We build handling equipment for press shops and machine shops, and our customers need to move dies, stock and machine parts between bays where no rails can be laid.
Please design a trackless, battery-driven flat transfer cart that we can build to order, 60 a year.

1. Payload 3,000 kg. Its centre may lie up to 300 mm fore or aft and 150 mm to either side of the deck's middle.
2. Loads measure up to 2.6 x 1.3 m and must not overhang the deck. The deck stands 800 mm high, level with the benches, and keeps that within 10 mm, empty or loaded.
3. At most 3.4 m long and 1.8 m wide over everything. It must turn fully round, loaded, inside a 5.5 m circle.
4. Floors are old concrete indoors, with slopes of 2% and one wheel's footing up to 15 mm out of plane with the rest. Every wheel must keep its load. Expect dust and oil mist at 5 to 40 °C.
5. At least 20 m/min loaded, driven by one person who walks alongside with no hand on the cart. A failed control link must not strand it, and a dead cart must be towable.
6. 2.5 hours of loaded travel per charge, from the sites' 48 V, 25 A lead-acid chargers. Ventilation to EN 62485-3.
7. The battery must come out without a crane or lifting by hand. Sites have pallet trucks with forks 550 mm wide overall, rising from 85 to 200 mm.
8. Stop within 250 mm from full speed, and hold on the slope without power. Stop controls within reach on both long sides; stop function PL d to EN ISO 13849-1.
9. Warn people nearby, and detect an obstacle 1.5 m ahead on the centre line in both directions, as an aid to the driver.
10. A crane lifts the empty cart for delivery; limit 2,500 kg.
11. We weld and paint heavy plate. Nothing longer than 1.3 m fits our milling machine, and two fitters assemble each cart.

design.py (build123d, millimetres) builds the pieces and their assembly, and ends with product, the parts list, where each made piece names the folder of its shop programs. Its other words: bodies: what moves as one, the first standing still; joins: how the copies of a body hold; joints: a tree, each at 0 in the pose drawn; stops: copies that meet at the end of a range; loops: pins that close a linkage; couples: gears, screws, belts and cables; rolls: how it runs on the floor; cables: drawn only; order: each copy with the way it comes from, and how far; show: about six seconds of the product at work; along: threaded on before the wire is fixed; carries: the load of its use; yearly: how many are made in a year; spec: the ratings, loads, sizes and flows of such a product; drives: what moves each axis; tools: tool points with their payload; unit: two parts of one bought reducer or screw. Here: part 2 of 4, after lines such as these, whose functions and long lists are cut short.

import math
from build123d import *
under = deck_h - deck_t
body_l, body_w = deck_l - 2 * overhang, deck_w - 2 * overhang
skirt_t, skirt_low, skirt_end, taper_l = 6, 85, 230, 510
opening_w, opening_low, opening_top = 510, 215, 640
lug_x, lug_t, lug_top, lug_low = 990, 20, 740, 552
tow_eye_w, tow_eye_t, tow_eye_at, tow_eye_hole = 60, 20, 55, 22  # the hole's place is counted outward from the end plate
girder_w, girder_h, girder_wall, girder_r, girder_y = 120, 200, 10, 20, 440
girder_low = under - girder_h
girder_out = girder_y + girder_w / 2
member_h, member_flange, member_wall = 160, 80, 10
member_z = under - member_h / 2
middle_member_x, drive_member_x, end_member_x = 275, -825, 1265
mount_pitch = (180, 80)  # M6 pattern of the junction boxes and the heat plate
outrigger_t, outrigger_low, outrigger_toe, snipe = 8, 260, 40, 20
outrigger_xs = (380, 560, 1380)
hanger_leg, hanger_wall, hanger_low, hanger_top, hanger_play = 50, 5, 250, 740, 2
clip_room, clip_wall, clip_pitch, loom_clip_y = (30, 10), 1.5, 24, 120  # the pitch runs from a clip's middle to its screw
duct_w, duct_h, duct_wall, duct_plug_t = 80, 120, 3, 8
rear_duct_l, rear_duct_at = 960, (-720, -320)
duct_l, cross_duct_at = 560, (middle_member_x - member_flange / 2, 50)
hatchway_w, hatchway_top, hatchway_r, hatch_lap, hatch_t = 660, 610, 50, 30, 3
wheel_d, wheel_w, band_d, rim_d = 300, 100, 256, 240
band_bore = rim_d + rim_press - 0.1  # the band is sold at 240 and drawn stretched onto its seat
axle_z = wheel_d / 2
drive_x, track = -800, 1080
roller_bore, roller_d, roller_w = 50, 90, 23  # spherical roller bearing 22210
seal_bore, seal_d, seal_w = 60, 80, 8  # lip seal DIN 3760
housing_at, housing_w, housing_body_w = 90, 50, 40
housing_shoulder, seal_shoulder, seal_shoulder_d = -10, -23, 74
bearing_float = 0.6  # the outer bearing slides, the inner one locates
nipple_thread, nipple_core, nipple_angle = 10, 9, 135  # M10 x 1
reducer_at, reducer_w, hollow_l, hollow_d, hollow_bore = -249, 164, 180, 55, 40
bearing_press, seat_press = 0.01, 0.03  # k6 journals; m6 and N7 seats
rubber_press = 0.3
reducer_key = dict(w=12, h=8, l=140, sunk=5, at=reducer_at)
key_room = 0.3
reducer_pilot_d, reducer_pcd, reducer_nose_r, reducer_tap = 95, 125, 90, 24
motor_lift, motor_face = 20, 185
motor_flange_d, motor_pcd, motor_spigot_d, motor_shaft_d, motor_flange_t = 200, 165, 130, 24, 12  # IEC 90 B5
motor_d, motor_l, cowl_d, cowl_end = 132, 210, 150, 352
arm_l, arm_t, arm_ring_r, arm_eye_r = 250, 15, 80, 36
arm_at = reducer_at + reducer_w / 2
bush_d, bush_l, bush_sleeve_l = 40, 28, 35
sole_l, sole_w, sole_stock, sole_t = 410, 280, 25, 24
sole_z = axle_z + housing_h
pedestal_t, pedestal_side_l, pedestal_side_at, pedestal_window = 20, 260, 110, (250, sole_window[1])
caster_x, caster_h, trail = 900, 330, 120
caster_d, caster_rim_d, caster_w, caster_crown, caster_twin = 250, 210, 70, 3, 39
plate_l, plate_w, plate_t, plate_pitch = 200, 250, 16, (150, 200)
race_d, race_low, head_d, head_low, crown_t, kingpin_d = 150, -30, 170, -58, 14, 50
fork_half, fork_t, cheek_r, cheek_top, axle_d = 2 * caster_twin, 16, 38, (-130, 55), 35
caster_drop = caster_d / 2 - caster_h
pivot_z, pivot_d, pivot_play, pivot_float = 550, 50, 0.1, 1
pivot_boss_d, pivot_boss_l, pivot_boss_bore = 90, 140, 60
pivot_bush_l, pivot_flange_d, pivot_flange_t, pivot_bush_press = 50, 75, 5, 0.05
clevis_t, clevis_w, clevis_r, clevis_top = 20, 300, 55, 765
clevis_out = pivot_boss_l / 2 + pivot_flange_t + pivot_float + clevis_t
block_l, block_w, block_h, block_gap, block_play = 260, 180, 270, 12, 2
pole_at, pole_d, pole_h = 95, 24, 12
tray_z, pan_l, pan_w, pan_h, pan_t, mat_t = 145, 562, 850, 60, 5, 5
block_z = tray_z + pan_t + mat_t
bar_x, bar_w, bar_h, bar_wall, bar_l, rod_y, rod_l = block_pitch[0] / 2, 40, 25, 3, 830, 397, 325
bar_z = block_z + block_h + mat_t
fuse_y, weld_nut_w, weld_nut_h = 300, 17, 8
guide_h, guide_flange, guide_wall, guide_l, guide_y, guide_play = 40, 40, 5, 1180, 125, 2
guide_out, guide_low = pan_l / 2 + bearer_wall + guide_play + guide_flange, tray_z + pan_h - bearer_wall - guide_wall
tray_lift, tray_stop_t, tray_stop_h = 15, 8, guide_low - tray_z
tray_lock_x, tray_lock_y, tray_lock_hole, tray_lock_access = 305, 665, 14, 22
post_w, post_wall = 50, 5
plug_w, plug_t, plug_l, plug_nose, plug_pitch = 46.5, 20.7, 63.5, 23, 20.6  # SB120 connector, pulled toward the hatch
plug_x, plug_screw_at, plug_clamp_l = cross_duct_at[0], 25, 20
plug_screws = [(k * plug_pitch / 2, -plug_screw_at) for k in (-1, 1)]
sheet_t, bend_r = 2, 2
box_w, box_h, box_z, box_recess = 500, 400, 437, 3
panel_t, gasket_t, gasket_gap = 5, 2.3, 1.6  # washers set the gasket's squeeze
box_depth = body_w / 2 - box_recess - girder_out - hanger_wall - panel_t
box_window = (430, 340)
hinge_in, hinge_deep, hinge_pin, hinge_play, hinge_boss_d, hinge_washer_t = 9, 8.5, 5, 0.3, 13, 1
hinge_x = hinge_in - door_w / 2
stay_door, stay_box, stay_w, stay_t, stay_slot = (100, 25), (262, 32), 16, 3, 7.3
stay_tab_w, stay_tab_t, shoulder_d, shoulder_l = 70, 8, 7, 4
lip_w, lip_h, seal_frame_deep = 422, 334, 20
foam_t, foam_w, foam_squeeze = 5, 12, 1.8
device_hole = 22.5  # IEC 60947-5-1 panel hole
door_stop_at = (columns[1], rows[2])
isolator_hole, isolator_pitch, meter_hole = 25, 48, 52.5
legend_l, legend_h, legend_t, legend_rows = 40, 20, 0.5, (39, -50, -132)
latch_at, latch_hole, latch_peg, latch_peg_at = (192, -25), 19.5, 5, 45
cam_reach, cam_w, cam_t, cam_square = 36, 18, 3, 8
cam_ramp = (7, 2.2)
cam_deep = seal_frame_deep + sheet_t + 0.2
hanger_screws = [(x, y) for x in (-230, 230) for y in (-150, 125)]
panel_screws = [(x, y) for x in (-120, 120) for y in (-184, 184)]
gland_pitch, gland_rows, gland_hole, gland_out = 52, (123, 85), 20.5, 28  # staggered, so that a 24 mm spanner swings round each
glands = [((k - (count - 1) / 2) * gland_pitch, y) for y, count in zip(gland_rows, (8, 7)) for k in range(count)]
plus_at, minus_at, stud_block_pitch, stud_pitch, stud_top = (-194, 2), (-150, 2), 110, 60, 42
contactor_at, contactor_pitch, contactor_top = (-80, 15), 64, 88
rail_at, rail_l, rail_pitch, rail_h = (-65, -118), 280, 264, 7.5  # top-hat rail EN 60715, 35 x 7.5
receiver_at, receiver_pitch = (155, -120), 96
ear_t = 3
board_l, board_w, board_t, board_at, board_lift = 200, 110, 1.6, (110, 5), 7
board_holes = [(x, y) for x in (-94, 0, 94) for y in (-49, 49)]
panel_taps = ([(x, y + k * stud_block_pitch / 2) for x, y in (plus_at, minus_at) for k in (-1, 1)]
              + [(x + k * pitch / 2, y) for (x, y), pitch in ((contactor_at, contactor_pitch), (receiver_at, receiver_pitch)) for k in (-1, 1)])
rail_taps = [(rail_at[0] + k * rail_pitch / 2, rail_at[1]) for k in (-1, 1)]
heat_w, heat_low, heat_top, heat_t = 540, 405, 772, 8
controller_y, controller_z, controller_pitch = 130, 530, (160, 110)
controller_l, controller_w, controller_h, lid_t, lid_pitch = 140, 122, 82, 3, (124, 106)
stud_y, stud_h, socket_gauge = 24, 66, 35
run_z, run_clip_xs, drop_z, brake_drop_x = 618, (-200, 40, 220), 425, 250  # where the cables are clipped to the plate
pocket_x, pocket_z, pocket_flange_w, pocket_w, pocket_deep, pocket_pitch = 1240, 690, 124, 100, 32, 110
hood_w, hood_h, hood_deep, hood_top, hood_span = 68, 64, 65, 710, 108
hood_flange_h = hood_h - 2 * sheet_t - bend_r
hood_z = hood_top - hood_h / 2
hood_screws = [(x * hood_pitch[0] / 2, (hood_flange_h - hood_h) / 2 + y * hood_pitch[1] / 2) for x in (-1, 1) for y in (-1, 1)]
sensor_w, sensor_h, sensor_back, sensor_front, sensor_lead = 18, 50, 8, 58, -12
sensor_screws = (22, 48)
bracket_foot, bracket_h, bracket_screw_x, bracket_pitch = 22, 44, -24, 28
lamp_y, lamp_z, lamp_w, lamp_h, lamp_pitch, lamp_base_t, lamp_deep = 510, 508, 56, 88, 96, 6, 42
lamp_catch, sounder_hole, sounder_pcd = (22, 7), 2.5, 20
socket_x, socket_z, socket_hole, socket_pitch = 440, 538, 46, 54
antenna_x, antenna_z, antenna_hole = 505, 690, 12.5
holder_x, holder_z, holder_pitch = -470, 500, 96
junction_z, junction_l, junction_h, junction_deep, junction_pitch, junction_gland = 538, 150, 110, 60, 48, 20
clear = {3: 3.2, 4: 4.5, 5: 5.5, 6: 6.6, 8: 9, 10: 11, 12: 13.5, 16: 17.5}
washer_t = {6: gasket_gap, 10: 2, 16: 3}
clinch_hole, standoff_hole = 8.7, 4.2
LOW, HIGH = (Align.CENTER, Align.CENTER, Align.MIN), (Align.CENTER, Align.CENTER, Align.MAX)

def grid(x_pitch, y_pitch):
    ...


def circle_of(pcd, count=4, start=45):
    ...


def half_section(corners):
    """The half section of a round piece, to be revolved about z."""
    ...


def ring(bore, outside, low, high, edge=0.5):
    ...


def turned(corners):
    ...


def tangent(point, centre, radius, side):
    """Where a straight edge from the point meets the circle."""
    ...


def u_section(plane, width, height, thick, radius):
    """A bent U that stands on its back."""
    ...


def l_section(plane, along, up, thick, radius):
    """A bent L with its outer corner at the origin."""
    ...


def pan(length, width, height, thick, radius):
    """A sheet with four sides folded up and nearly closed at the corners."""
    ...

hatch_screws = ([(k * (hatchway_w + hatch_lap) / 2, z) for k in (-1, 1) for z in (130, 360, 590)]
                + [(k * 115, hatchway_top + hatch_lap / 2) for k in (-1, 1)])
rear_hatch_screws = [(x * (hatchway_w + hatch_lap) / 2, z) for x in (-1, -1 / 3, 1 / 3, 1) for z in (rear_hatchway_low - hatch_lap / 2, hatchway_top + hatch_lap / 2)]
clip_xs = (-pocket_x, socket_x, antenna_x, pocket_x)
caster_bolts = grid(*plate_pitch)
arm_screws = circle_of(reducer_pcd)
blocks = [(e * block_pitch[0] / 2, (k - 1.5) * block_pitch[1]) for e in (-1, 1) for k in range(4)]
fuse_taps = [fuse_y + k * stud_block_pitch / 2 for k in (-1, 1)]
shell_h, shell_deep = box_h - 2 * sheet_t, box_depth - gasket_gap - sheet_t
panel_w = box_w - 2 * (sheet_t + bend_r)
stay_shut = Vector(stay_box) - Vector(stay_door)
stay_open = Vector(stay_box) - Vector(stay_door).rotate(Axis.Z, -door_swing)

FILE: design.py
def make_door_stay():
    near, far = stay_shut.length - 3, round(stay_open.length - (stay_slot - shoulder_d) / 2, 2)
    with BuildPart() as stay:
        with BuildSketch():
            SlotCenterPoint((far / 2, 0), (far, 0), stay_w)
            SlotCenterPoint(((near + far) / 2, 0), (far, 0), stay_slot, mode=Mode.SUBTRACT)
            Circle(stay_slot / 2, mode=Mode.SUBTRACT)
        extrude(amount=stay_t)
    return stay.part


def make_stay_tab():
    """One stands on the door and one under the seal's lip; its origin is the pivot."""
    root = sheet_t - hinge_deep - stay_door[1]
    left, right = (-stay_tab_w / 2, root), (stay_tab_w / 2, root)
    with BuildPart() as tab:
        with BuildSketch():
            Polygon(left, right, tangent(right, (0, 0), stay_w / 2, 1), tangent(left, (0, 0), stay_w / 2, -1), align=None)
            Circle(stay_w / 2)
        extrude(amount=stay_tab_t)
        Hole(5 / 2)
    return tab.part


def make_door_seal():
    with BuildPart() as seal:
        with BuildSketch():
            RectangleRounded(lip_w - sheet_t + foam_w, lip_h - sheet_t + foam_w, 8)
            RectangleRounded(lip_w - sheet_t - foam_w, lip_h - sheet_t - foam_w, 3, mode=Mode.SUBTRACT)
        extrude(amount=foam_t)
    return seal.part


def make_latch_cam():
    with BuildPart() as cam:
        with BuildSketch():
            with Locations(((cam_reach - cam_w / 2) / 2, 0)):
                RectangleRounded(cam_reach + cam_w / 2, cam_w, 4)
            Rectangle(cam_square + 0.2, cam_square + 0.2, mode=Mode.SUBTRACT)
        extrude(amount=cam_t)
        with BuildSketch(Plane.YZ.offset(cam_w / 2)):  # ramps that draw the door onto its seal
            for side in (-1, 1):
                with BuildLine():
                    Polyline((side * cam_w / 2, cam_t - cam_ramp[1]), (side * cam_w / 2, cam_t), (side * (cam_w / 2 - cam_ramp[0]), cam_t), close=True)
                make_face()
        extrude(amount=cam_reach, mode=Mode.SUBTRACT)
    return cam.part


def make_legend_plate():
    with BuildPart() as plate:
        with BuildSketch():
            RectangleRounded(legend_l, legend_h, 1.5)
        extrude(amount=legend_t)
    return plate.part


standoffs = [(board_at[0] + x, board_at[1] + y) for x, y in board_holes]


def make_back_panel():
    with BuildPart() as panel:
        with BuildSketch():
            RectangleRounded(panel_w, shell_h, 4)
            for spots, d in ((hanger_screws + panel_screws, clear[6]), (glands, gland_hole),
                             (standoffs, standoff_hole), (panel_taps + rail_taps, 5)):
                with Locations(*spots):
                    Circle(d / 2, mode=Mode.SUBTRACT)
        extrude(amount=panel_t)
    return panel.part


def make_panel_gasket():
    with BuildPart() as gasket:
        with BuildSketch():
            RectangleRounded(panel_w, shell_h, 4)
            RectangleRounded(*box_window, 10, mode=Mode.SUBTRACT)
            with Locations(*hanger_screws, *panel_screws):
                Circle(11.6 / 2, mode=Mode.SUBTRACT)  # grips its washer
        extrude(amount=gasket_t)
    return gasket.part


def make_control_board():
    with BuildPart() as board:
        with BuildSketch():
            Rectangle(board_l, board_w)
            with Locations(*board_holes):
                Circle(clear[3] / 2, mode=Mode.SUBTRACT)
        extrude(amount=board_t)
    return board.part


heat_screws = [(x, member_z + y) for x, y in grid(*mount_pitch)]
controller_taps = [(side * controller_y + x, controller_z + y) for side in (-1, 1) for x, y in grid(*controller_pitch)]
# Clips for the cables to the left drive, and under the controllers for brake, encoder and motor cables; each turns its ear to the side that is free.
heat_clips = ([Pos(x, run_z) * Rot(0, 0, 90) for x in run_clip_xs] + [Pos(side * brake_drop_x, drop_z) * Rot(0, 0, 90 + 90 * side) for side in (-1, 1)]
              + [Pos(side * controller_y + socket_gauge, drop_z) * Rot(0, 0, 180) for side in (-1, 1)])
phase_clips = [Pos(side * controller_y - socket_gauge, drop_z) * Rot(0, 0, 180) for side in (-1, 1)]
heat_taps = controller_taps + [tuple((clip * Pos(clip_pitch, 0)).position)[:2] for clip in heat_clips + phase_clips]


def make_heat_plate():
    with BuildPart() as plate:
        with BuildSketch():
            with Locations((0, (heat_low + heat_top) / 2)):
                RectangleRounded(heat_w, heat_top - heat_low, 10)
            with Locations(*heat_screws):
                Circle(clear[6] / 2, mode=Mode.SUBTRACT)
            with Locations(*heat_taps):
                Circle(5 / 2, mode=Mode.SUBTRACT)
        extrude(amount=heat_t)
    return plate.part


# ================================================================ stop pockets and sensor hoods
def make_pocket_cup():
    with BuildPart() as cup:
        add(pan(pocket_w, pocket_w, pocket_deep, sheet_t, bend_r))
        Hole(device_hole / 2)
    return cup.part


def make_pocket_flange():
    with BuildPart() as flange:
        with BuildSketch():
            RectangleRounded(pocket_flange_w, pocket_flange_w, 4)
            Rectangle(pocket_w - 2 * sheet_t, pocket_w - 2 * sheet_t, mode=Mode.SUBTRACT)
            with Locations(*grid(pocket_pitch, pocket_pitch)):
                Circle(clear[4] / 2, mode=Mode.SUBTRACT)
        extrude(amount=sheet_t)
    return flange.part


def make_sensor_hood():
    """Its flanges lie on z = 0; it is open below and in front."""
    zone, inside = sheet_t + bend_r, hood_w / 2 - sheet_t
    with BuildPart() as hood:
        roof = Plane((0, hood_h / 2, zone), x_dir=(-1, 0, 0), z_dir=(0, 0, 1))
        extrude(u_section(roof, hood_w, hood_h, sheet_t, bend_r), hood_deep - zone, dir=(0, 0, 1))
        foot = Plane((inside, -hood_h / 2, 0), x_dir=(1, 0, 0), z_dir=(0, -1, 0))
        extrude(l_section(foot, hood_span / 2 - inside, 2 * zone, sheet_t, bend_r), hood_flange_h, dir=(0, 1, 0))
        mirror(about=Plane.YZ)
        with Locations(*hood_screws):
            Hole(clear[4] / 2, 2 * sheet_t)
    return hood.part


bracket_gauge = -sensor_w / 2 - bracket_screw_x


def make_sensor_bracket():
    """The foot runs along x from the face that the sensor lies on."""
    with BuildPart() as bracket:
        extrude(l_section(Plane.XZ, bracket_foot, sensor_front, sheet_t, bend_r), bracket_h / 2, both=True)
        with Locations(*[(bracket_gauge, k * bracket_pitch / 2) for k in (-1, 1)]):
            Hole(clear[4] / 2, 2 * sheet_t)
        with Locations(Plane.YZ), Locations(*[(0, z) for z in sensor_screws]):
            Hole(clear[4] / 2, 2 * sheet_t)
    return bracket.part


# ================================================================ standard parts
def hexagon(flats, low, high, bore=0):
    with BuildPart() as piece:
        with BuildSketch(Plane.XY.offset(low)):
            RegularPolygon(flats / 2, 6, major_radius=False)
        extrude(amount=high - low)
        corners, edge = flats / math.cos(math.radians(30)) + 0.2, flats * 0.06
        revolve(half_section([(bore, low), (corners, low, edge), (corners, high, edge), (bore, high)]), Axis.Z, mode=Mode.INTERSECT)
    return piece.part


def make_hex_bolt(d, length):  # ISO 4017
    flats, high = {10: (16, 6.4), 16: (24, 10)}[d]
    with BuildPart() as bolt:
        add(hexagon(flats, 0, high))
        revolve(half_section([(0, 0), (0, -length), (d, -length, 0.6), (d, 0)]), Axis.Z)
    return bolt.part


def make_cap_screw(d, length):  # ISO 4762
    head, key = {4: (7, 3), 6: (10, 5), 8: (13, 6), 10: (16, 8), 12: (18, 10)}[d]
    with BuildPart() as screw:
        revolve(half_section([(0, -length), (d, -length, 0.6), (d, 0), (head, 0), (head, d, d / 10), (0, d)]), Axis.Z)
        with BuildSketch(Plane.XY.offset(d)):
            RegularPolygon(key / 2, 6, major_radius=False)
        extrude(amount=-0.55 * d, mode=Mode.SUBTRACT)
    return screw.part


def make_pan_screw(d, length):  # ISO 7045
    head, high = {3: (5.6, 2.4), 4: (8, 3.1), 5: (9.5, 3.7)}[d]
    with BuildPart() as screw:
        revolve(half_section([(0, -length), (d, -length, 0.12 * d), (d, 0), (head, 0), (head, high, high / 2), (0, high)]), Axis.Z)
        with BuildSketch(Plane.XY.offset(high)):
            Rectangle(0.9 * d, 0.2 * d)
            Rectangle(0.2 * d, 0.9 * d)
        extrude(amount=-0.55 * high, mode=Mode.SUBTRACT)
    return screw.part


def make_button_screw(d, length):  # ISO 7380
    head, high, key = {6: (10.5, 3.3, 4), 8: (14, 4.4, 5)}[d]
    with BuildPart() as screw:
        revolve(half_section([(0, -length), (d, -length, 0.6), (d, 0), (head, 0), (head, d / 10), (0.8 * head, 2 * high / 3), (head / 2, high), (0, high)]), Axis.Z)
        with BuildSketch(Plane.XY.offset(high)):
            RegularPolygon(key / 2, 6, major_radius=False)
        extrude(amount=-d / 3, mode=Mode.SUBTRACT)
    return screw.part


def make_shoulder_screw():  # DIN 923 M5 x 4
    with BuildPart() as screw:
        revolve(half_section([(0, -7), (5, -7, 0.6), (5, 0), (shoulder_d, 0), (shoulder_d, shoulder_l), (11, shoulder_l), (11, shoulder_l + 2.7, 0.5),
                              (0, shoulder_l + 2.7)]), Axis.Z)
        with Locations((0, 0, shoulder_l + 2.7)):
            Box(11, 1.2, 1.3, align=HIGH, mode=Mode.SUBTRACT)
    return screw.part


def make_lock_nut():  # ISO 7040 M10
    with BuildPart() as nut:
        add(make_plain_nut(10))
        revolve(half_section([(10, 8.4), (14, 8.4), (14, 11.4, 0.6), (10, 11.4)]), Axis.Z)
    return nut.part


def make_plain_nut(d):  # ISO 4032
    flats, high = {10: (16, 8.4), 16: (24, 14.8)}[d]
    return hexagon(flats, 0, high, d)


def make_weld_nut():  # DIN 928 M10
    with BuildPart() as nut:
        Box(weld_nut_w, weld_nut_w, weld_nut_h, align=LOW)
        Hole(10 / 2)
    return nut.part


def make_washer(d):  # ISO 7089
    bore, outside = {6: (6.4, 12), 10: (10.5, 20), 16: (17, 30)}[d]
    return turned(ring(bore, outside, 0, washer_t[d], 0.1))


def make_rod(d, low, high, edge):
    return turned([(0, low), (d, low, edge), (d, high, edge), (0, high)])


def make_shaft_nut():
    """A socket drives it from the end by its four slots; the collar holds a nylon ring, which locks it."""
    with BuildPart() as nut:
        revolve(half_section([(roller_bore, 0), (60, 0), (70, 3), (70, 10, 0.5), (62, 10), (62, 14, 1), (roller_bore, 14)]), Axis.Z)
        with PolarLocations(70 / 2, 4):
            Box(5, 6, 14, align=LOW, mode=Mode.SUBTRACT)
    return nut.part


def make_key(size):
    """It lies in the shaft's frame, on the floor of its keyway."""
    with BuildPart() as key:
        with BuildSketch(Plane.YZ):
            SlotOverall(size["l"], size["w"], rotation=90)
        extrude(amount=size["h"])
    return key.part


def make_inner_ring(bore, shoulder, width):
    return turned([(bore, 0, 1), (shoulder, 0), (shoulder, width), (bore, width, 1)])


def make_outer_ring(shoulder, inside, outside, width):
    """With its rolling elements and cage, set back from both faces."""
    return turned([(shoulder + 0.1, 1), (inside, 1), (inside, 0), (outside, 0, 1), (outside, width, 1), (inside, width), (inside, width - 1), (shoulder + 0.1, width - 1)])


def make_lip_seal():
    return turned([(seal_bore, 0), (seal_d + rubber_press, 0, 0.5), (seal_d + rubber_press, seal_w), (seal_d - 4, seal_w), (seal_d - 4, 2), (seal_bore + 5, 2), (seal_bore + 5, 6), (seal_bore, 6)])


def make_nipple():
    with BuildPart() as nipple:
        add(hexagon(11, 0, 4))
        revolve(half_section([(0, -5.5), (nipple_thread, -5.5, 0.5), (nipple_thread, 0), (4.5, 0), (4.5, 7), (6.5, 8.5), (6.5, 10.5, 1), (0, 10.5)]), Axis.Z)
    return nipple.part


def make_relief_valve():
    """Its ball and spring are left undrawn"""
    with BuildPart() as valve:
        add(hexagon(8, 0, 6))
        revolve(half_section([(0, -5.5), (6, -5.5, 0.5), (6, 0), (7, 0), (7, 9, 1), (0, 9)]), Axis.Z)
        Hole(2 / 2)
    return valve.part


def make_rocker_bush():
    """Its flange lies on z = 0."""
    outside, low = pivot_boss_bore + pivot_bush_press, pivot_flange_t - pivot_bush_l
    return turned([(pivot_d, low, 0.5), (outside, low, 1), (outside, 0), (pivot_flange_d, 0), (pivot_flange_d, pivot_flange_t, 0.5), (pivot_d, pivot_flange_t, 1)])


def make_tread(outside, inside, width, crown):
    with BuildPart() as tread:
        with BuildSketch(Plane.XZ) as section:
            shoulders = [(outside / 2 - crown, side * (width / 2 - 4)) for side in (-1, 1)]
            with BuildLine():
                Polyline(shoulders[0], (inside / 2, -width / 2), (inside / 2, width / 2), shoulders[1])
                ThreePointArc(shoulders[1], (outside / 2, 0), shoulders[0])
            make_face()
            fillet(section.vertices().group_by(Axis.X)[-1], 5)
        revolve(axis=Axis.Z)
    return tread.part


def make_tyre_band():
    return turned([(band_bore, -wheel_w / 2, 1), (band_d, -wheel_w / 2), (band_d, wheel_w / 2), (band_bore, wheel_w / 2, 1)])


def make_torque_bush():
    half, sleeve = bush_l / 2, bush_sleeve_l / 2
    return turned([(16.2, -sleeve), (24, -sleeve), (24, -half), (bush_d, -half, 1), (bush_d, half, 1), (24, half), (24, sleeve), (16.2, sleeve)])


def make_grommet(hole, bore, wall):
    return turned([(bore, 2), (bore, -wall), (hole + 2 * rubber_press, -wall, 0.8), (hole + 2 * rubber_press, 0), (hole + 6, 0), (hole + 6, 2, 0.8)])


def make_cable_clip(width, height):
    """The cables run along y through a room of the given size."""
    corner = height / 2 - 1
    with BuildPart() as clip:
        with BuildSketch(Plane.XZ):
            Rectangle(clip_pitch + 7, 2, align=Align.MIN)
            with Locations((0, height / 2 + clip_wall)):
                RectangleRounded(width + 2 * clip_wall, height + 2 * clip_wall, corner + clip_wall)
                RectangleRounded(width, height, corner, mode=Mode.SUBTRACT)
        extrude(amount=7, both=True)
        with Locations((clip_pitch, 0)):
            Hole(clear[5] / 2)
    return clip.part


# ================================================================ bought caster
# Its swivel and wheel bearings are left undrawn
crown_low = head_low - crown_t


def make_caster_plate():
    """With the upper race and the kingpin; its top face lies on z = 0."""
    with BuildPart() as plate:
        with BuildSketch():
            RectangleRounded(plate_l, plate_w, 20)
            with Locations(*caster_bolts):
                Circle(clear[16] / 2, mode=Mode.SUBTRACT)
        extrude(amount=-plate_t)
        revolve(half_section([(0, -plate_t), (race_d, -plate_t), (race_d, race_low, 1), (kingpin_d, race_low), (kingpin_d, crown_low - 0.1), (0, crown_low - 0.1)]), Axis.Z)
        add(hexagon(65, crown_low - 16, crown_low - 0.1))
    return plate.part


def make_caster_fork():
    centre = (-trail, caster_drop)
    back, front = [(x, crown_low) for x in cheek_top]
    with BuildPart() as fork:
        with BuildSketch(Plane.XY.offset(head_low)) as crown:
            with Locations((back[0], 0)):
                Rectangle(head_d / 2 - back[0], 2 * (fork_half + fork_t), align=(Align.MIN, Align.CENTER))
            fillet(crown.vertices().group_by(Axis.X)[-1], head_d / 2 - front[0])
        extrude(amount=-crown_t)
        revolve(half_section([(0, head_low), (head_d, head_low), (head_d, race_low - 0.1, 3), (0, race_low - 0.1)]), Axis.Z)
        Hole(kingpin_d / 2 + 0.05)
        with BuildSketch(Plane.XZ.offset(fork_half), Plane.XZ.offset(-fork_half - fork_t)):
            Polygon(back, tangent(back, centre, cheek_r, 1), tangent(front, centre, cheek_r, -1), front, align=None)
            with Locations(centre):
                Circle(cheek_r)
                Circle(axle_d / 2, mode=Mode.SUBTRACT)
        extrude(amount=fork_t)
    return fork.part


def make_caster_axle():
    """With its head and nut."""
    out = fork_half + fork_t
    with BuildPart() as axle:
        revolve(half_section([(0, -out), (axle_d, -out), (axle_d, out + 20, 1), (0, out + 20)]), Axis.Z)
        add(hexagon(46, -out - 12, -out))
        add(hexagon(46, out, out + 16))
    return axle.part


def make_caster_wheel():
    upper = [(axle_d + 0.1, caster_twin - 1), (80, caster_twin - 1, 2), (86, 7), (caster_rim_d - 26, 7), (caster_rim_d - 20, caster_w / 2), (caster_rim_d, caster_w / 2)]
    return turned(upper + [(d, -z, *edge) for d, z, *edge in reversed(upper)])


# ================================================================ bought reducer and brake motor
# Gear teeth, the reducer's own bearings and seals, and the brake's springs are left undrawn
room_half, room_r, room_end, input_d = 55, 74, 120, 40
motor_bolts = circle_of(motor_pcd)
motor_shaft_l, motor_key_w, motor_key_top = 50, 8, 15
motor_lead, brake_lead, encoder_lead = (145, 100), (85, 246), (85, 334)  # height above the axis, distance from the flange
motor_bearings, fan_at = (8, motor_l - 18), 286
INPUT = Plane((0, 0, motor_lift), x_dir=(0, 0, 1), z_dir=(1, 0, 0))


def make_reducer_case():
    """Its origin lies on the axle; x points to the motor."""
    neck, flange = 135, motor_face - 14
    with BuildPart() as case:
        with BuildSketch(Plane.XZ) as outline:
            Circle(reducer_nose_r)
            Polygon((0, -reducer_nose_r), (70, -reducer_nose_r), (neck, -45), (neck, reducer_nose_r), (0, reducer_nose_r), align=None)
        extrude(amount=reducer_w / 2, both=True)
        with Locations(Plane.XZ):
            Cylinder(reducer_pilot_d / 2, reducer_w + 8)
        with Locations(INPUT):
            add(turned([(0, neck), (120, neck), (120, flange), (motor_flange_d, flange, 2), (motor_flange_d, motor_face, 1),
                        (motor_spigot_d, motor_face, 1), (motor_spigot_d, motor_face - 4), (0, motor_face - 4)]))
            Cylinder(input_d / 2 + 0.05, motor_face, align=LOW, mode=Mode.SUBTRACT)
            with Locations(*[(x, y, motor_face) for x, y in motor_bolts]):
                Hole(10 / 2, 15)
        with Locations((60, 0, reducer_nose_r)):
            add(hexagon(19, 0, 12))  # oil plug with breather
        with BuildSketch(Plane.XZ):
            Circle(room_r)
            Polygon((0, -room_r), (65, -room_r), (room_end, -35), (room_end, room_r), (0, room_r), align=None)
        extrude(amount=room_half, both=True, mode=Mode.SUBTRACT)
        with Locations(Plane.XZ):
            Hole(hollow_d / 2 + 0.05, reducer_w)
            with Locations(*[(x, y, k * reducer_w / 2) for x, y in arm_screws for k in (-1, 1)]):
                Hole(12 / 2, reducer_tap)
    return case.part


def make_reducer_output():
    """The hollow shaft with its bevel wheel."""
    half, inside = hollow_l / 2, room_half - 0.1
    with BuildPart() as shaft:
        revolve(half_section([(hollow_bore, -half, 1), (hollow_d, -half, 0.5), (hollow_d, -inside), (65, -inside), (65, 14), (140, 14), (140, 30, 4),
                              (65, 30), (65, inside), (hollow_d, inside), (hollow_d, half, 0.5), (hollow_bore, half, 1)]), Axis.Z)
        Box(hollow_bore / 2 + reducer_key["h"] - reducer_key["sunk"] + key_room, reducer_key["w"], hollow_l,
            align=(Align.MIN, Align.CENTER, Align.CENTER), mode=Mode.SUBTRACT)
    return shaft.part


def make_reducer_input():
    """The socket for the motor's shaft and the gear train up to the bevel pinion; z = 0 is the motor's flange."""
    wall, mouth, floor = room_end - motor_face - 0.1, -6, -motor_shaft_l - 2
    with BuildPart() as shaft:
        revolve(half_section([(0, 38 - motor_face), (26, 38 - motor_face, 2), (26, wall - 30), (70, wall - 30, 2), (70, wall, 2), (input_d, wall),
                              (input_d, mouth, 1), (motor_shaft_d, mouth, 1), (motor_shaft_d, floor), (0, floor)]), Axis.Z)
        Box(motor_key_top + key_room, motor_key_w, motor_shaft_l, align=(Align.MIN, Align.CENTER, Align.MAX), mode=Mode.SUBTRACT)
    return shaft.part


def make_motor_frame():
    """z runs back from the flange, x up."""
    front, rear = motor_bearings
    with BuildPart() as frame:
        revolve(half_section([(26, -3.5), (motor_spigot_d, -3.5, 1), (motor_spigot_d, 0), (motor_flange_d, 0, 1), (motor_flange_d, motor_flange_t, 2),
                              (motor_d, motor_flange_t), (motor_d, motor_l, 2), (26, motor_l), (26, rear + 15), (52, rear + 15), (52, rear - 2),
                              (118, rear - 2), (118, front + 22), (52, front + 22), (52, front), (26, front)]), Axis.Z)
        with BuildSketch(Plane.XY.offset(35)):
            for turn in range(60, 301, 15):
                if turn % 90 != 45:
                    with PolarLocations(motor_d / 2 + 6, 1, turn):
                        Rectangle(16, 3)
        extrude(amount=150)
        with BuildSketch(Plane.YZ.offset(60)):
            with Locations((0, motor_lead[1])):
                RectangleRounded(76, 90, 8)
        extrude(amount=60)  # terminal box
        with Locations(Plane.YZ.offset(120)), Locations((0, motor_lead[1])):
            add(hexagon(30, 0, motor_lead[0] - 120))
        with Locations(*motor_bolts):
            Hole(clear[10] / 2, motor_flange_t + 1)
    return frame.part


def make_motor_stator():
    return turned([(71, 55), (78, 55), (78, 36, 5), (110, 36, 5), (110, 55), (118, 55), (118, 165), (110, 165), (110, 184, 5), (78, 184, 5), (78, 165), (71, 165)])


def make_motor_rotor():
    front, rear = motor_bearings
    with BuildPart() as rotor:
        revolve(half_section([(0, -motor_shaft_l), (motor_shaft_d + bearing_press, -motor_shaft_l, 1), (motor_shaft_d + bearing_press, -4), (25, -4), (25, front + 15), (31, front + 15),
                              (31, 55), (70, 55), (70, 165), (31, 165), (31, rear), (25, rear), (25, motor_l), (20, motor_l), (20, 314), (12, 314), (12, 346, 1), (0, 346)]), Axis.Z)
        with BuildSketch(Plane.YZ):
            with Locations((0, -motor_shaft_l / 2 - 2)):
                SlotOverall(40, motor_key_w, rotation=90)
        extrude(amount=motor_key_top)
    return rotor.part


def make_brake_disc():
    """The friction disc on its toothed hub."""
    return turned([(20, 0.1), (95, 0.1), (95, 9.1), (40, 9.1), (40, 20), (20, 20)])


brake_posts = circle_of(112, 3, 60)


def make_brake_plate():
    with BuildPart() as plate:
        revolve(half_section(ring(46, 127, 9.2, 18)), Axis.Z)
        with Locations(*brake_posts):
            Hole(5.05, 30)
    return plate.part


def make_brake_coil():
    """The coil housing with its springs inside, on three posts."""
    with BuildPart() as coil:
        revolve(half_section(ring(44, 127, 18, 52, 1)), Axis.Z)
        with Locations(*brake_posts):
            Cylinder(5, 57, align=LOW)
        with Locations(Plane.YZ.offset(60)), Locations((0, brake_lead[1] - motor_l)):
            Cylinder(7, brake_lead[0] - 60, align=LOW)
        with Locations(Plane.XZ.offset(60)), Locations((0, brake_lead[1] - motor_l)):
            # The hand release, for towing, lies in view under the rear end plate. Its nut locks it open, and its switch then breaks the stop loop.
            add(turned([(0, 0), (10, 0), (10, 16), (26, 16, 1), (26, 30, 1), (10, 30), (10, 110), (22, 110, 2), (22, 160, 6), (0, 160)]))
    return coil.part


def make_motor_fan():
    with BuildPart() as fan:
        revolve(half_section([(20, 0), (120, 0), (120, 3), (36, 3), (36, 26), (20, 26)]), Axis.Z)
        with BuildSketch(Plane.XY.offset(3)):
            with PolarLocations(42, 9):
                Rectangle(50, 2)
        extrude(amount=22)
    return fan.part


def make_fan_cowl():
    with BuildPart() as cowl:
        revolve(half_section([(cowl_d - 3, 188), (cowl_d, 188), (cowl_d, cowl_end, 6), (0, cowl_end), (0, cowl_end - 1.5), (cowl_d - 3, cowl_end - 1.5, 5.2)]), Axis.Z)
        with Locations((0, 0, 190)), PolarLocations((motor_d + cowl_d) / 4, 3, 60):
            Box((cowl_d - motor_d) / 2 - 1, 10, 14, align=LOW)
            with Locations((-(cowl_d - motor_d) / 4 + 0.5, 0)):
                Box(1, 10, 14, align=LOW)
        with BuildSketch(Plane.XY.offset(cowl_end)):
            with PolarLocations(50, 24):
                SlotOverall(30, 6)
        extrude(amount=-1.5, mode=Mode.SUBTRACT)
        with BuildSketch(Plane.YZ.offset(50)):
            with Locations((0, brake_lead[1]), (0, encoder_lead[1])):
                Circle(7.5)
        extrude(amount=50, mode=Mode.SUBTRACT)
        with BuildSketch(Plane.XZ.offset(50)):
            with Locations((0, brake_lead[1])):
                SlotOverall(32, 12, rotation=90)
        extrude(amount=50, mode=Mode.SUBTRACT)
    return cowl.part


def make_encoder():
    with BuildPart() as encoder:
        revolve(half_section([(12.1, 318), (58, 318, 2), (58, cowl_end - 1.5), (0, cowl_end - 1.5), (0, 347), (12.1, 347)]), Axis.Z)
        with Locations(Plane.YZ.offset(25)), Locations((0, encoder_lead[1])):
            Cylinder(7, encoder_lead[0] - 25, align=LOW)
    return encoder.part


# ================================================================ bought electrics
def make_battery():
    """Its plus pole lies toward +x."""
    with BuildPart() as block:
        with BuildSketch():
            RectangleRounded(block_l, block_w, 8)
        extrude(amount=block_h)
        with BuildSketch(Plane.XY.offset(block_h - 25)):
            RectangleRounded(block_l, block_w, 8)
            RectangleRounded(block_l - 4, block_w - 4, 6, mode=Mode.SUBTRACT)
        extrude(amount=-12, mode=Mode.SUBTRACT)  # the step under the lid
        with Locations((-pole_at, 0, block_h), (pole_at, 0, block_h)):
            Cylinder(pole_d / 2, pole_h, align=LOW)
        with Locations((0, 0, block_h)), GridLocations(80, 110, 2, 2):
            Cylinder(10, 3, align=LOW)
    return block.part


def make_pole_cap():
    """Drawn as sold; it is stretched over the pole, and the cable leaves through its neck."""
    bore = pole_d - rubber_press
    return turned([(bore, 0, 0.5), (bore + 6, 0), (bore + 6, pole_h + 2, 2), (15, pole_h + 2), (15, pole_h + 6), (11, pole_h + 6), (11, pole_h), (bore, pole_h)])


def plug_clamp():
    """Squeezes both cables behind a half of the connector; it runs from y = 0 toward +y."""
    with BuildPart() as clamp:
        with BuildSketch(Plane.XZ):
            with Locations((0, plug_t / 2)):
                RectangleRounded(plug_w, plug_t - 4, 3)
                with GridLocations(plug_pitch, 0, 2, 1):
                    Circle(10 / 2, mode=Mode.SUBTRACT)
        extrude(amount=-plug_clamp_l)
    return clamp.part


def make_battery_socket():
    """The cart's half of the connector; its cables enter at y = 0."""
    with BuildPart() as socket:
        Box(plug_w, plug_l, plug_t, align=(Align.CENTER, Align.MAX, Align.MIN))
        with Locations((0, -plug_l, plug_t / 2)):
            Box(plug_w - 6, plug_nose, plug_t - 6, align=(Align.CENTER, Align.MIN, Align.CENTER), mode=Mode.SUBTRACT)
        with Locations(*plug_screws):
            Hole(5.1 / 2)
        add(plug_clamp())
    return socket.part


plug_back = plug_nose - 2 * plug_l


def make_battery_plug():
    with BuildPart() as plug:
        with Locations((0, -plug_l, plug_t / 2)):
            Box(plug_w, plug_l - plug_nose, plug_t, align=(Align.CENTER, Align.MAX, Align.CENTER))
            Box(plug_w - 5.94, plug_nose, plug_t - 5.94, align=(Align.CENTER, Align.MIN, Align.CENTER))
        chamfer(plug.edges().group_by(Axis.Y)[-1], 1)
        with Locations((0, plug_back - plug_clamp_l)):
            add(plug_clamp())
    return plug.part


def eared_case(length, width, height, plate, holes, hole, ear=ear_t):
    """A case on a base plate with screw holes."""
    with BuildPart() as case:
        with BuildSketch():
            RectangleRounded(*plate, 3)
            with Locations(*holes):
                Circle(hole / 2, mode=Mode.SUBTRACT)
        extrude(amount=ear)
        with BuildSketch():
            RectangleRounded(length, width, 3)
        extrude(amount=height)
        chamfer(case.edges().group_by(Axis.Z)[-1], 1.5)
    return case.part


stud_block_l = 90


def make_stud_block(cover):
    """Two M8 studs, joined by a fuse or a bar, under a cover of the given height with a neck for each cable."""
    with BuildPart() as block:
        add(eared_case(36, stud_block_l, cover, (36, stud_block_pitch + 16), [(0, k * stud_block_pitch / 2) for k in (-1, 1)], clear[5]))
        with GridLocations(0, stud_pitch, 1, 2):
            Cylinder(8, stud_top, align=LOW)
    return block.part


contactor_studs, coil_socket = (-13, 13), (23, 25)


def make_contactor():
    with BuildPart() as contactor:
        add(eared_case(46, 50, 74, (contactor_pitch + 16, 40), [(k * contactor_pitch / 2, 0) for k in (-1, 1)], clear[5]))
        with Locations(*[(x, 0, 74) for x in contactor_studs]):
            add(hexagon(13, 0, 7))
            Cylinder(4, contactor_top - 74, align=LOW)
        with Locations((coil_socket[0], 16, coil_socket[1])):
            Box(8, 10, 12)
    return contactor.part


def make_rail():
    with BuildPart() as rail:
        with BuildSketch(Plane.YZ):
            half = [(13.5, 0), (13.5, rail_h - 1), (17.5, rail_h - 1), (17.5, rail_h), (12.5, rail_h), (12.5, 1)]
            Polygon(*half, *[(-y, z) for y, z in reversed(half)], align=None)
        extrude(amount=rail_l / 2, both=True)
        with GridLocations(rail_pitch, 0, 2, 1):
            Hole(clear[5] / 2)
    return rail.part


def make_rail_unit(width, length, height, poles):
    """A unit whose foot clips round the rail, with a row of terminals at each end."""
    with BuildPart() as unit:
        with BuildSketch(Plane.YZ):
            half = [(14.5, rail_h - 4), (21, rail_h - 4), (21, rail_h), (length / 2, rail_h), (length / 2, height - 12), (length / 2 - 14, height - 12),
                    (length / 2 - 14, height), (0, height), (0, rail_h), (17.5, rail_h), (17.5, rail_h - 1), (14.5, rail_h - 1)]
            Polygon(*half, align=None)
            mirror(about=Plane.YZ)
        extrude(amount=width / 2, both=True)
        with Locations((0, 0, height - 12)), GridLocations(width / poles, length - 14, poles, 2):
            Cylinder(2.5, 1, align=LOW)
    return unit.part


converter, breaker, terminals, safety_relay = (54, 90, 66, 4), (18, 80, 70, 1), (83, 50, 52, 16), (22.5, 98, 120, 4)
receiver_h = 32


def make_receiver():
    return eared_case(78, 56, receiver_h, (receiver_pitch + 14, 30), [(k * receiver_pitch / 2, 0) for k in (-1, 1)], clear[5])


antenna_stud = 14


def make_antenna():
    return turned([(0, -antenna_stud), (12, -antenna_stud, 0.6), (12, 0), (80, 0), (80, 8), (64, 23, 4), (0, 23)])


backup_l = 24


def make_backup_socket():
    """With its cap on."""
    return turned([(0, -backup_l), (20, -backup_l, 0.6), (20, 0), (30, 0), (30, 4), (26, 4), (26, 18, 2), (0, 18)])


handset_w, handset_l, handset_t, holder_deep, holder_wall = 70, 190, 40, 70, 3


def make_handset():
    """The transmitter stands on y = 0 with its buttons toward +z."""
    with BuildPart() as handset:
        with BuildSketch():
            RectangleRounded(handset_w, handset_l, 12, align=(Align.CENTER, Align.MIN))
        extrude(amount=handset_t)
        chamfer(handset.edges().group_by(Axis.Z)[-1], 3)
        with Locations((0, 110, handset_t)):
            with GridLocations(30, 24, 2, 3):
                Cylinder(8, 3, align=LOW)
            with Locations((0, 56)):
                Cylinder(14, 12, align=LOW)
    return handset.part


def make_handset_holder():
    """A pocket that is open above; its origin lies between its screws."""
    width, depth = handset_w + 2 * holder_wall + 1, handset_t + 2 * holder_wall + 1
    with BuildPart() as holder:
        add(eared_case(width, holder_deep, depth, (holder_pitch + 14, 30), [(k * holder_pitch / 2, 0) for k in (-1, 1)], clear[4]))
        with Locations((0, holder_wall - holder_deep / 2, holder_wall)):
            Box(handset_w + 1, holder_deep, handset_t + 1, align=(Align.CENTER, Align.MIN, Align.MIN), mode=Mode.SUBTRACT)
    return holder.part


def make_gland():
    with BuildPart() as gland:
        add(hexagon(24, 0, 5, 10.4))
        add(hexagon(24, 10, 21, 10.4))
        revolve(half_section([(10.4, -10), (20, -10, 0.6), (20, 21), (23, 21), (16, gland_out), (10.4, gland_out)]), Axis.Z)
    return gland.part


# The controller's power cables pass its glands along x. Its sockets are given by their mouths.
controller_gland, phase_d, lid_screws = 22, 16, grid(*lid_pitch)
phase_socket, feedback_socket = (-socket_gauge, -controller_w / 2 - 12, 13), (socket_gauge, -controller_w / 2 - 12, 11)
signal_socket = (controller_l / 2 + 12, 0, 26)


def make_controller():
    """Each power stud stands in a chamber of its own under the lid, with a gland at either end."""
    with BuildPart() as controller:
        add(eared_case(controller_l, controller_w, controller_h, (controller_pitch[0] + 16, controller_pitch[1] + 16), grid(*controller_pitch), clear[5]))
        for y in (-stud_y, stud_y):
            with Locations(Plane.YZ), Locations((y, stud_h)):
                add(hexagon(24, -controller_l / 2 - controller_gland, controller_l / 2 + controller_gland))
                Hole(10 / 2, controller_l)
            with Locations((0, y, stud_h - 14)):
                Box(controller_l - 24, 2 * stud_y - 8, controller_h, align=LOW, mode=Mode.SUBTRACT)
                Cylinder(14 / 2, 22, align=LOW)
        for (x, y, z), d in ((phase_socket, 25), (feedback_socket, 15)):
            with Locations(Plane.XZ.offset(-y)), Locations((x, z)):
                Cylinder(d / 2, -y - controller_w / 2, align=HIGH)
        with Locations(Plane.YZ.offset(signal_socket[0])), Locations(signal_socket[1:]):
            Cylinder(15 / 2, signal_socket[0] - controller_l / 2, align=HIGH)
        with Locations(Plane.XY.offset(controller_h)), Locations(*lid_screws):
            Hole(4 / 2, 10)
    return controller.part


def make_controller_lid():
    with BuildPart() as lid:
        with BuildSketch():
            RectangleRounded(controller_l - 3, controller_w - 3, 3)
            with Locations(*lid_screws):
                Circle(clear[4] / 2, mode=Mode.SUBTRACT)
        extrude(amount=lid_t)
    return lid.part


def make_blanking_plug():
    return turned([(0, -14), (10 + rubber_press, -14, 1), (10 + rubber_press, 0), (15, 0), (15, 3, 1), (0, 3)])

def make_junction_box():
    """Its flange lies on z = 0, with the lid above and the glands behind."""
    with BuildPart() as box:
        add(eared_case(junction_l, junction_h, 10, (mount_pitch[0] + 18, junction_h + 18), grid(*mount_pitch), clear[6]))
        with BuildSketch():
            RectangleRounded(junction_l, junction_h, 3)
        extrude(amount=-junction_deep)
        with Locations((0, 0, -junction_deep)), GridLocations(junction_pitch, junction_pitch, 3, 2):
            add(hexagon(20, -junction_gland, 0))
        with Locations((0, 0, 3 - junction_deep)):
            Box(junction_l - 6, junction_h - 6, junction_deep + 4, align=LOW, mode=Mode.SUBTRACT)
            Box(100, 24, 40, align=LOW)  # terminal strip
        with Locations((0, 0, 10)), Locations(*grid(junction_l - 16, junction_h - 16)):
            Cylinder(3.5, 2, align=LOW)  # the lid's captive screws
    return box.part


# Panel devices stand on z = 0, the sheet's outer face.
barrel_l, contact_l = 14, 45


def make_bezel(d, height, length=barrel_l):
    return turned([(0, -length), (22, -length, 0.5), (22, 0), (d, 0), (d, height, 1.2), (0, height)])


def make_mushroom():
    with BuildPart() as head:
        with BuildSketch(Plane.XZ):
            with BuildLine():
                Polyline((0, 32), (0, 12), (11, 12), (11, 18), (19, 21), (20, 22), (20, 28))
                RadiusArc((20, 28), (0, 32), -55)
            make_face()
        revolve(axis=Axis.Z)
    return head.part


def make_contact_block():
    with BuildPart() as block:
        Cylinder(15, barrel_l, align=HIGH)
        with Locations((0, 0, -barrel_l)):
            Box(28, 36, contact_l - barrel_l, align=HIGH)
        Hole(22 / 2, barrel_l)
    return block.part


def make_selector_handle():
    with BuildPart() as handle:
        revolve(half_section([(0, 10), (24, 10), (24, 14, 1), (0, 14)]), Axis.Z)
        with BuildSketch(Plane.XY.offset(14)):
            SlotOverall(27, 7, rotation=60)
        extrude(amount=13, taper=3)
    return handle.part


def make_switch_key():
    with BuildPart() as key:
        revolve(half_section([(0, 12), (16, 12), (16, 15, 1), (0, 15)]), Axis.Z)
        with BuildSketch(Plane.YZ):
            with Locations((0, 25)):
                RectangleRounded(20, 22, 6)
        extrude(amount=2.5, both=True)
    return key.part


def make_speed_knob():
    with BuildPart() as knob:
        revolve(half_section([(0, 5), (38, 5), (38, 9), (30, 12), (28, 27, 2), (0, 27)]), Axis.Z)
        with Locations((0, 0, 12)), PolarLocations(16, 8):
            Cylinder(3, 16, align=LOW, mode=Mode.SUBTRACT)
    return knob.part


def make_pilot_lens():
    return turned([(0, 6), (26, 6), (26, 13), (22, 16), (0, 17)])


meter_l = 48


def make_meter():
    return turned([(0, -meter_l), (52, -meter_l, 1), (52, 0), (62, 0), (62, 5, 2), (48, 5, 1), (48, 2), (0, 2)])


def make_meter_glass():
    return make_rod(48, 2, 3.5, 0.2)


isolator_neck, isolator_stroke, plunger_d, isolator_deep, isolator_studs, isolator_low = 18, 6, 14, 68, (-16, 16), -42


def make_isolator():
    with BuildPart() as isolator:
        with BuildSketch(Plane.XY.offset(-sheet_t)):
            RectangleRounded(66, 60, 6)
        extrude(amount=-isolator_deep)
        revolve(half_section([(plunger_d + 0.1, -sheet_t), (24, -sheet_t), (24, isolator_neck, 1), (plunger_d + 0.1, isolator_neck)]), Axis.Z)
        with Locations(Plane.XZ), Locations(*[(x, -50) for x in isolator_studs]):
            Cylinder(7, -isolator_low, align=LOW)
        with Locations((0, 0, -sheet_t)), GridLocations(isolator_pitch, 0, 2, 1):
            Cylinder(5 / 2, 12, align=HIGH, mode=Mode.SUBTRACT)
    return isolator.part


def make_isolator_plunger():
    top = isolator_neck + isolator_stroke
    return turned([(0, isolator_stroke - sheet_t), (plunger_d, isolator_stroke - sheet_t), (plunger_d, top), (8, top), (8, top + 15, 0.5), (0, top + 15)])


def make_isolator_knob():
    with BuildPart() as knob:
        with BuildSketch(Plane.XZ):
            with BuildLine():
                Polyline((0, 30), (0, 17), (4, 17), (4, 0), (15, 0), (17, 13), (28, 17), (30, 19), (30, 25), (28, 27))
                RadiusArc((28, 27), (0, 30), -140)
            make_face()
        revolve(axis=Axis.Z)
    return knob.part


latch_t, latch_barrel = 6, 21


def make_latch_plate():
    """A flush quarter-turn lock; the lug of its spindle runs in a sector."""
    with BuildPart() as plate:
        with BuildSketch():
            with Locations((0, 20)):
                SlotOverall(92, 30, rotation=90)
        extrude(amount=latch_t)
        chamfer(plate.edges().group_by(Axis.Z)[-1], 2)
        with BuildSketch(Plane.XY.offset(latch_t)):
            with Locations((0, 36)):
                SlotOverall(46, 16, rotation=90)
        extrude(amount=-2, mode=Mode.SUBTRACT)
        Cylinder(19 / 2, latch_barrel, align=HIGH)
        with Locations((0, latch_peg_at)):
            Cylinder(latch_peg / 2, sheet_t + 1, align=HIGH)
        revolve(half_section([(0, -latch_barrel), (12.1, -latch_barrel), (12.1, 2), (16.2, 2), (16.2, latch_t), (0, latch_t)]), Axis.Z, mode=Mode.SUBTRACT)
        with Locations(Rot(0, 0, -105)):
            Cylinder(8.2, 4, arc_size=120, align=(None, None, Align.MAX), mode=Mode.SUBTRACT)
    return plate.part


def make_latch_spindle():
    with BuildPart() as spindle:
        revolve(half_section([(0, -cam_deep), (12, -cam_deep), (12, 2), (16, 2), (16, latch_t, 0.5), (0, latch_t)]), Axis.Z)
        with Locations(Pos(0, 0, -0.1) * Rot(0, 0, -15)):
            Cylinder(8, 3.8, arc_size=30, align=(None, None, Align.MAX))
        with Locations((0, 0, -cam_deep)):
            Box(cam_square, cam_square, cam_t - 0.2, align=HIGH)
            Hole(5 / 2, 9)
        with Locations((0, 0, latch_t)):
            Box(1.6, 8, 5, align=HIGH, mode=Mode.SUBTRACT)
    return spindle.part


def make_sensor():
    with BuildPart() as sensor:
        with Locations((0, 0, sensor_back)):
            Box(sensor_w, sensor_h, sensor_front - sensor_back, align=LOW)
        chamfer(sensor.edges().filter_by(Axis.X), 2)
        with Locations(Plane.YZ), Locations(*[(0, z) for z in sensor_screws]):
            Hole(4 / 2, sensor_w)
    return sensor.part


def make_sensor_window():
    with BuildPart() as window:
        with BuildSketch(Plane.XY.offset(sensor_front)):
            SlotOverall(sensor_h - 10, sensor_w - 4, rotation=90)
        extrude(amount=1)
    return window.part


def make_lamp_base():
    with BuildPart() as base:
        with BuildSketch() as outline:
            SlotOverall(lamp_h, lamp_w, rotation=90)
            Polygon((0, -lamp_pitch / 2 - 12), (22, -33), (22, 33), (0, lamp_pitch / 2 + 12), (-22, 33), (-22, -33), align=None)
            fillet([v for v in outline.vertices() if abs(v.X) < 0.01], 8)
            with GridLocations(0, lamp_pitch, 1, 2):
                Circle(clear[4] / 2, mode=Mode.SUBTRACT)
        extrude(amount=lamp_base_t)
        with Locations((0, 0, lamp_base_t)), GridLocations(lamp_w - 2, 0, 2, 1):
            Box(2, *lamp_catch, align=LOW)
    return base.part


def make_lamp_lens():
    """A hollow dome that ends in six facets, with a ring of holes for the buzzer."""
    def facets(w, h):
        return [(0, -h), (w, -0.6 * h), (w, 0.6 * h), (0, h), (-w, 0.6 * h), (-w, -0.6 * h)]

    with BuildPart() as lens:
        with BuildSketch(Plane.XY.offset(lamp_base_t)):
            SlotOverall(lamp_h - 6, lamp_w - 4, rotation=90)
        extrude(amount=lamp_deep - lamp_base_t, taper=2)
        with BuildPart(mode=Mode.INTERSECT):
            for z, w, h in ((lamp_base_t, 44, 82), (lamp_deep, 18, 30)):
                with BuildSketch(Plane.XY.offset(z)):
                    Polygon(*facets(w, h), align=None)
            loft(ruled=True)
        with BuildSketch(Plane.XY.offset(lamp_base_t)):
            SlotOverall(lamp_h - 12, lamp_w - 10, rotation=90)
        extrude(amount=24, taper=4, mode=Mode.SUBTRACT)
        with Locations((0, 0), *circle_of(sounder_pcd, 8, 0)):
            Hole(sounder_hole / 2, lamp_deep)
    return lens.part


socket_l, socket_flange_t = 40, 6


def make_charging_socket():
    """With its lid shut."""
    with BuildPart() as socket:
        with BuildSketch():
            RectangleRounded(socket_pitch + 14, socket_pitch + 14, 7)
            with Locations(*grid(socket_pitch, socket_pitch)):
                Circle(clear[4] / 2, mode=Mode.SUBTRACT)
        extrude(amount=socket_flange_t)
        revolve(half_section([(0, -socket_l), (socket_hole - 2, -socket_l, 2), (socket_hole - 2, 0), (50, 0), (50, 12), (56, 12), (56, 18, 2), (0, 18)]), Axis.Z)
        with Locations((0, 28, socket_flange_t)):
            Box(22, 10, 12, align=LOW)
    return socket.part


# ================================================================ where each copy stands
SIDES = (-1, 1)  # right (the control side), left
FLIP = Rot(180, 0, 0)


def frame(origin, z, x):
    return Plane(origin, x_dir=x, z_dir=z).location


def side_wall(s):
    """The outer face of a skirt, with y up from the floor."""
    return frame((0, s * body_w / 2, 0), (0, s, 0), (-s, 0, 0))


def facing(e, x, z=0):
    """A face that looks along the cart, with y up."""
    return frame((x, 0, z), (e, 0, 0), (0, e, 0))


def across(x, y, s, thick):
    return frame((x - s * thick / 2, y, 0), (s, 0, 0), (0, s, 0))


def along(x, y, z, thick):
    return frame((x, y + thick / 2, z), (0, -1, 0), (1, 0, 0))


def member(x, flange):
    return frame((x, 0, member_z), (0, flange, 0), (0, 0, 1))


def axle(s, at, way=1):
    return frame((drive_x, s * (track / 2 + at), axle_z), (0, s * way, 0), (0, 0, 1))


def caster_axle(s, at=0):
    return frame((caster_x - trail, s * girder_y + at, caster_d / 2), (0, 1, 0), (0, 0, 1))


def lifted(frames, z):
    return [f * Pos(0, 0, z) for f in frames]


def spots(frames, points, z=0, flip=False):
    return [f * Pos(x, y, z) * (FLIP if flip else Pos()) for f in frames for x, y in points]


ENDS = [facing(e, e * body_l / 2) for e in SIDES]
SOLES = [Pos(drive_x, s * track / 2, sole_z) for s in SIDES]
HOUSINGS = [axle(s, k * housing_at, k) for s in SIDES for k in (-1, 1)]  # inner, outer
MOTORS = [frame((drive_x - motor_face, s * (track / 2 + reducer_at), axle_z + motor_lift), (-1, 0, 0), (0, 0, 1)) for s in SIDES]
EYES = [axle(s, arm_at + arm_t / 2) * Pos(arm_l, 0) for s in SIDES]
WHEELS = [axle(s, 0) for s in SIDES]
CASTERS = [Pos(caster_x, s * girder_y, caster_h) for s in SIDES]
PIVOT = facing(1, caster_x, pivot_z)
KEEPER = PIVOT * Pos(0, 0, clevis_out)
TWINS = [caster_axle(s, k * caster_twin) for s in SIDES for k in SIDES]
BOX = side_wall(-1) * Pos(0, box_z, -box_recess)
PANEL = BOX * Pos(0, 0, -box_depth)
HINGE = Pos(hinge_x, box_recess + hinge_deep - body_w / 2, box_z)
LATCH = BOX * Pos(*latch_at)
stay_top = lip_h / 2 - sheet_t - stay_tab_t
STAY_PINS = [HINGE * Pos(*stay_door, stay_top - shoulder_l), HINGE * Pos(*stay_box, stay_top) * FLIP]
HEAT = facing(-1, -end_member_x - heat_t)
CONTROLLERS = [HEAT * Pos(-s * controller_y, controller_z) for s in SIDES]
JUNCTIONS = [side_wall(1) * Pos(-e * pocket_x, junction_z) for e in SIDES]
POCKETS = [side_wall(s) * Pos(-s * e * pocket_x, pocket_z) for s in SIDES for e in SIDES]
STOPS = lifted(POCKETS, sheet_t - pocket_deep) + [BOX * Pos(*door_stop_at)]
HOODS = spots(ENDS, [(0, hood_z)])
BRACKETS = [f * Pos(-sensor_w / 2, 0) * Rot(0, 0, 180) for f in HOODS]
LAMPS = spots(ENDS, [(-lamp_y, lamp_z), (lamp_y, lamp_z)])
SOCKET, BACKUP, ANTENNA, HOLDER = spots([side_wall(1)], [(-socket_x, socket_z), (-antenna_x, socket_z), (-antenna_x, antenna_z), (-holder_x, holder_z)])
FRAME_CLIPS = ([frame((x, s * girder_y, girder_low), (0, 0, -1), (1, 0, 0)) for x in clip_xs for s in SIDES if s > 0 or abs(x) == pocket_x]
               + [frame((e * pocket_x, s * loom_clip_y, under - member_h), (0, 0, -1), (-e, 0, 0)) for e in SIDES for s in SIDES])
HEAT_CLIPS, PHASE_CLIPS = [HEAT * clip for clip in heat_clips], [HEAT * clip for clip in phase_clips]
TRAY_CLIP = Pos(bar_x + clip_pitch, fuse_taps[1], bar_z + bar_h) * Rot(0, 0, 180)
CLIPS = FRAME_CLIPS + HEAT_CLIPS + [TRAY_CLIP]
PLUG = frame((plug_x, girder_y - plug_screw_at, girder_low), (0, 0, -1), (1, 0, 0))
FUSE = Pos(-bar_x, fuse_y, bar_z + bar_h)
BLOCKS = [Pos(x, y, block_z) * Rot(0, 0, 180 * (k % 2)) for k, (x, y) in enumerate(blocks)]
TRAY_LOCKS = [Pos(e * tray_lock_x, tray_lock_y, tray_z + pan_h) for e in SIDES]
duct_z = under - member_h - duct_h / 2
# A duct's z points to its mouth at the control box.
REAR_DUCT, CROSS_DUCT = frame((*rear_duct_at, duct_z), (1, 0, 0), (0, 1, 0)), frame((*cross_duct_at, duct_z), (0, -1, 0), (1, 0, 0))
bearing_seats = [f * Pos(0, 0, housing_shoulder + bearing_float * (k % 2)) for k, f in enumerate(HOUSINGS)]
trunk_members = [(drive_member_x, 1), (-middle_member_x, 1), (middle_member_x, -1), *[(caster_x + k * clevis_out, k) for k in SIDES]]

PLACES = {
    "Deck": [Pos(0, 0, under)],
    "Girder": [frame((0, s * girder_y, under - girder_h / 2), (1, 0, 0), (0, 1, 0)) for s in SIDES],
    "Cross member": [member(*m) for m in trunk_members] + [member(member_flange / 2, -1)],
    "Mounting member": [member(e * end_member_x, -e) for e in SIDES],
    "Cable duct": [CROSS_DUCT],
    "Rear duct": [REAR_DUCT],
    "Duct plug": [CROSS_DUCT * Pos(0, 0, z) for z in (duct_l / 2 - duct_plug_t, -duct_l / 2)],
    "Rear duct plug": [REAR_DUCT * Pos(0, 0, z) for z in (rear_duct_l / 2 - duct_plug_t, -rear_duct_l / 2)],
    "Outrigger": [across(e * x, s * girder_out, s, outrigger_t) for s in SIDES for e in SIDES for x in outrigger_xs],
    "Control skirt": lifted([side_wall(-1)], -skirt_t),
    "Far skirt": lifted([side_wall(1)], -skirt_t),
    "Rear plate": lifted(ENDS[:1], -skirt_t),
    "End plate": lifted(ENDS[1:], -skirt_t),
    "Lifting lug": [across(e * lug_x, s * body_w / 2, s, lug_t) for s in SIDES for e in SIDES],
    "Tow eye": [Pos(e * body_l / 2, 0, under - tow_eye_t) * Rot(0, 0, 90 - 90 * e) for e in SIDES],
    "Sill": [frame((0, skirt_t - body_w / 2, opening_low), (-1, 0, 0), (0, 1, 0))],
    "Box hanger": [Pos(s * (box_w / 2 + hanger_play + hanger_wall), -girder_out, hanger_low) * Rot(0, 0, 225 - 45 * s) for s in SIDES],
    "Pedestal web": [across(drive_x + k * (pedestal_side_l + pedestal_t) / 2, s * track / 2, s, pedestal_t) for s in SIDES for k in SIDES],
    "Pedestal side": [along(drive_x, s * (track / 2 + k * (pedestal_side_at + pedestal_t / 2)), 0, pedestal_t) for s in SIDES for k in SIDES],
    "Pedestal foot": lifted(SOLES, sole_t),
    "Rocker clevis": [PIVOT * Pos(0, 0, z) for z in (-clevis_out, clevis_out - clevis_t)],
    "Battery post": spots([Pos()], grid(2 * guide_out + post_w, 2 * girder_y), tray_z),
    "Tray rail": [frame((e * guide_out, guide_y, guide_low + guide_h / 2), (0, -e, 0), (0, 0, 1)) for e in SIDES],
    "Tray stop": [Pos(0, -(pan_w + tray_stop_t) / 2) * facing(1, 0, tray_z + tray_stop_h / 2)],
    "Battery hatch": [side_wall(1)],
    "Rear hatch": ENDS[:1],
    "Hatch screw": spots([side_wall(1)], hatch_screws, hatch_t) + spots(ENDS[:1], rear_hatch_screws, hatch_t),
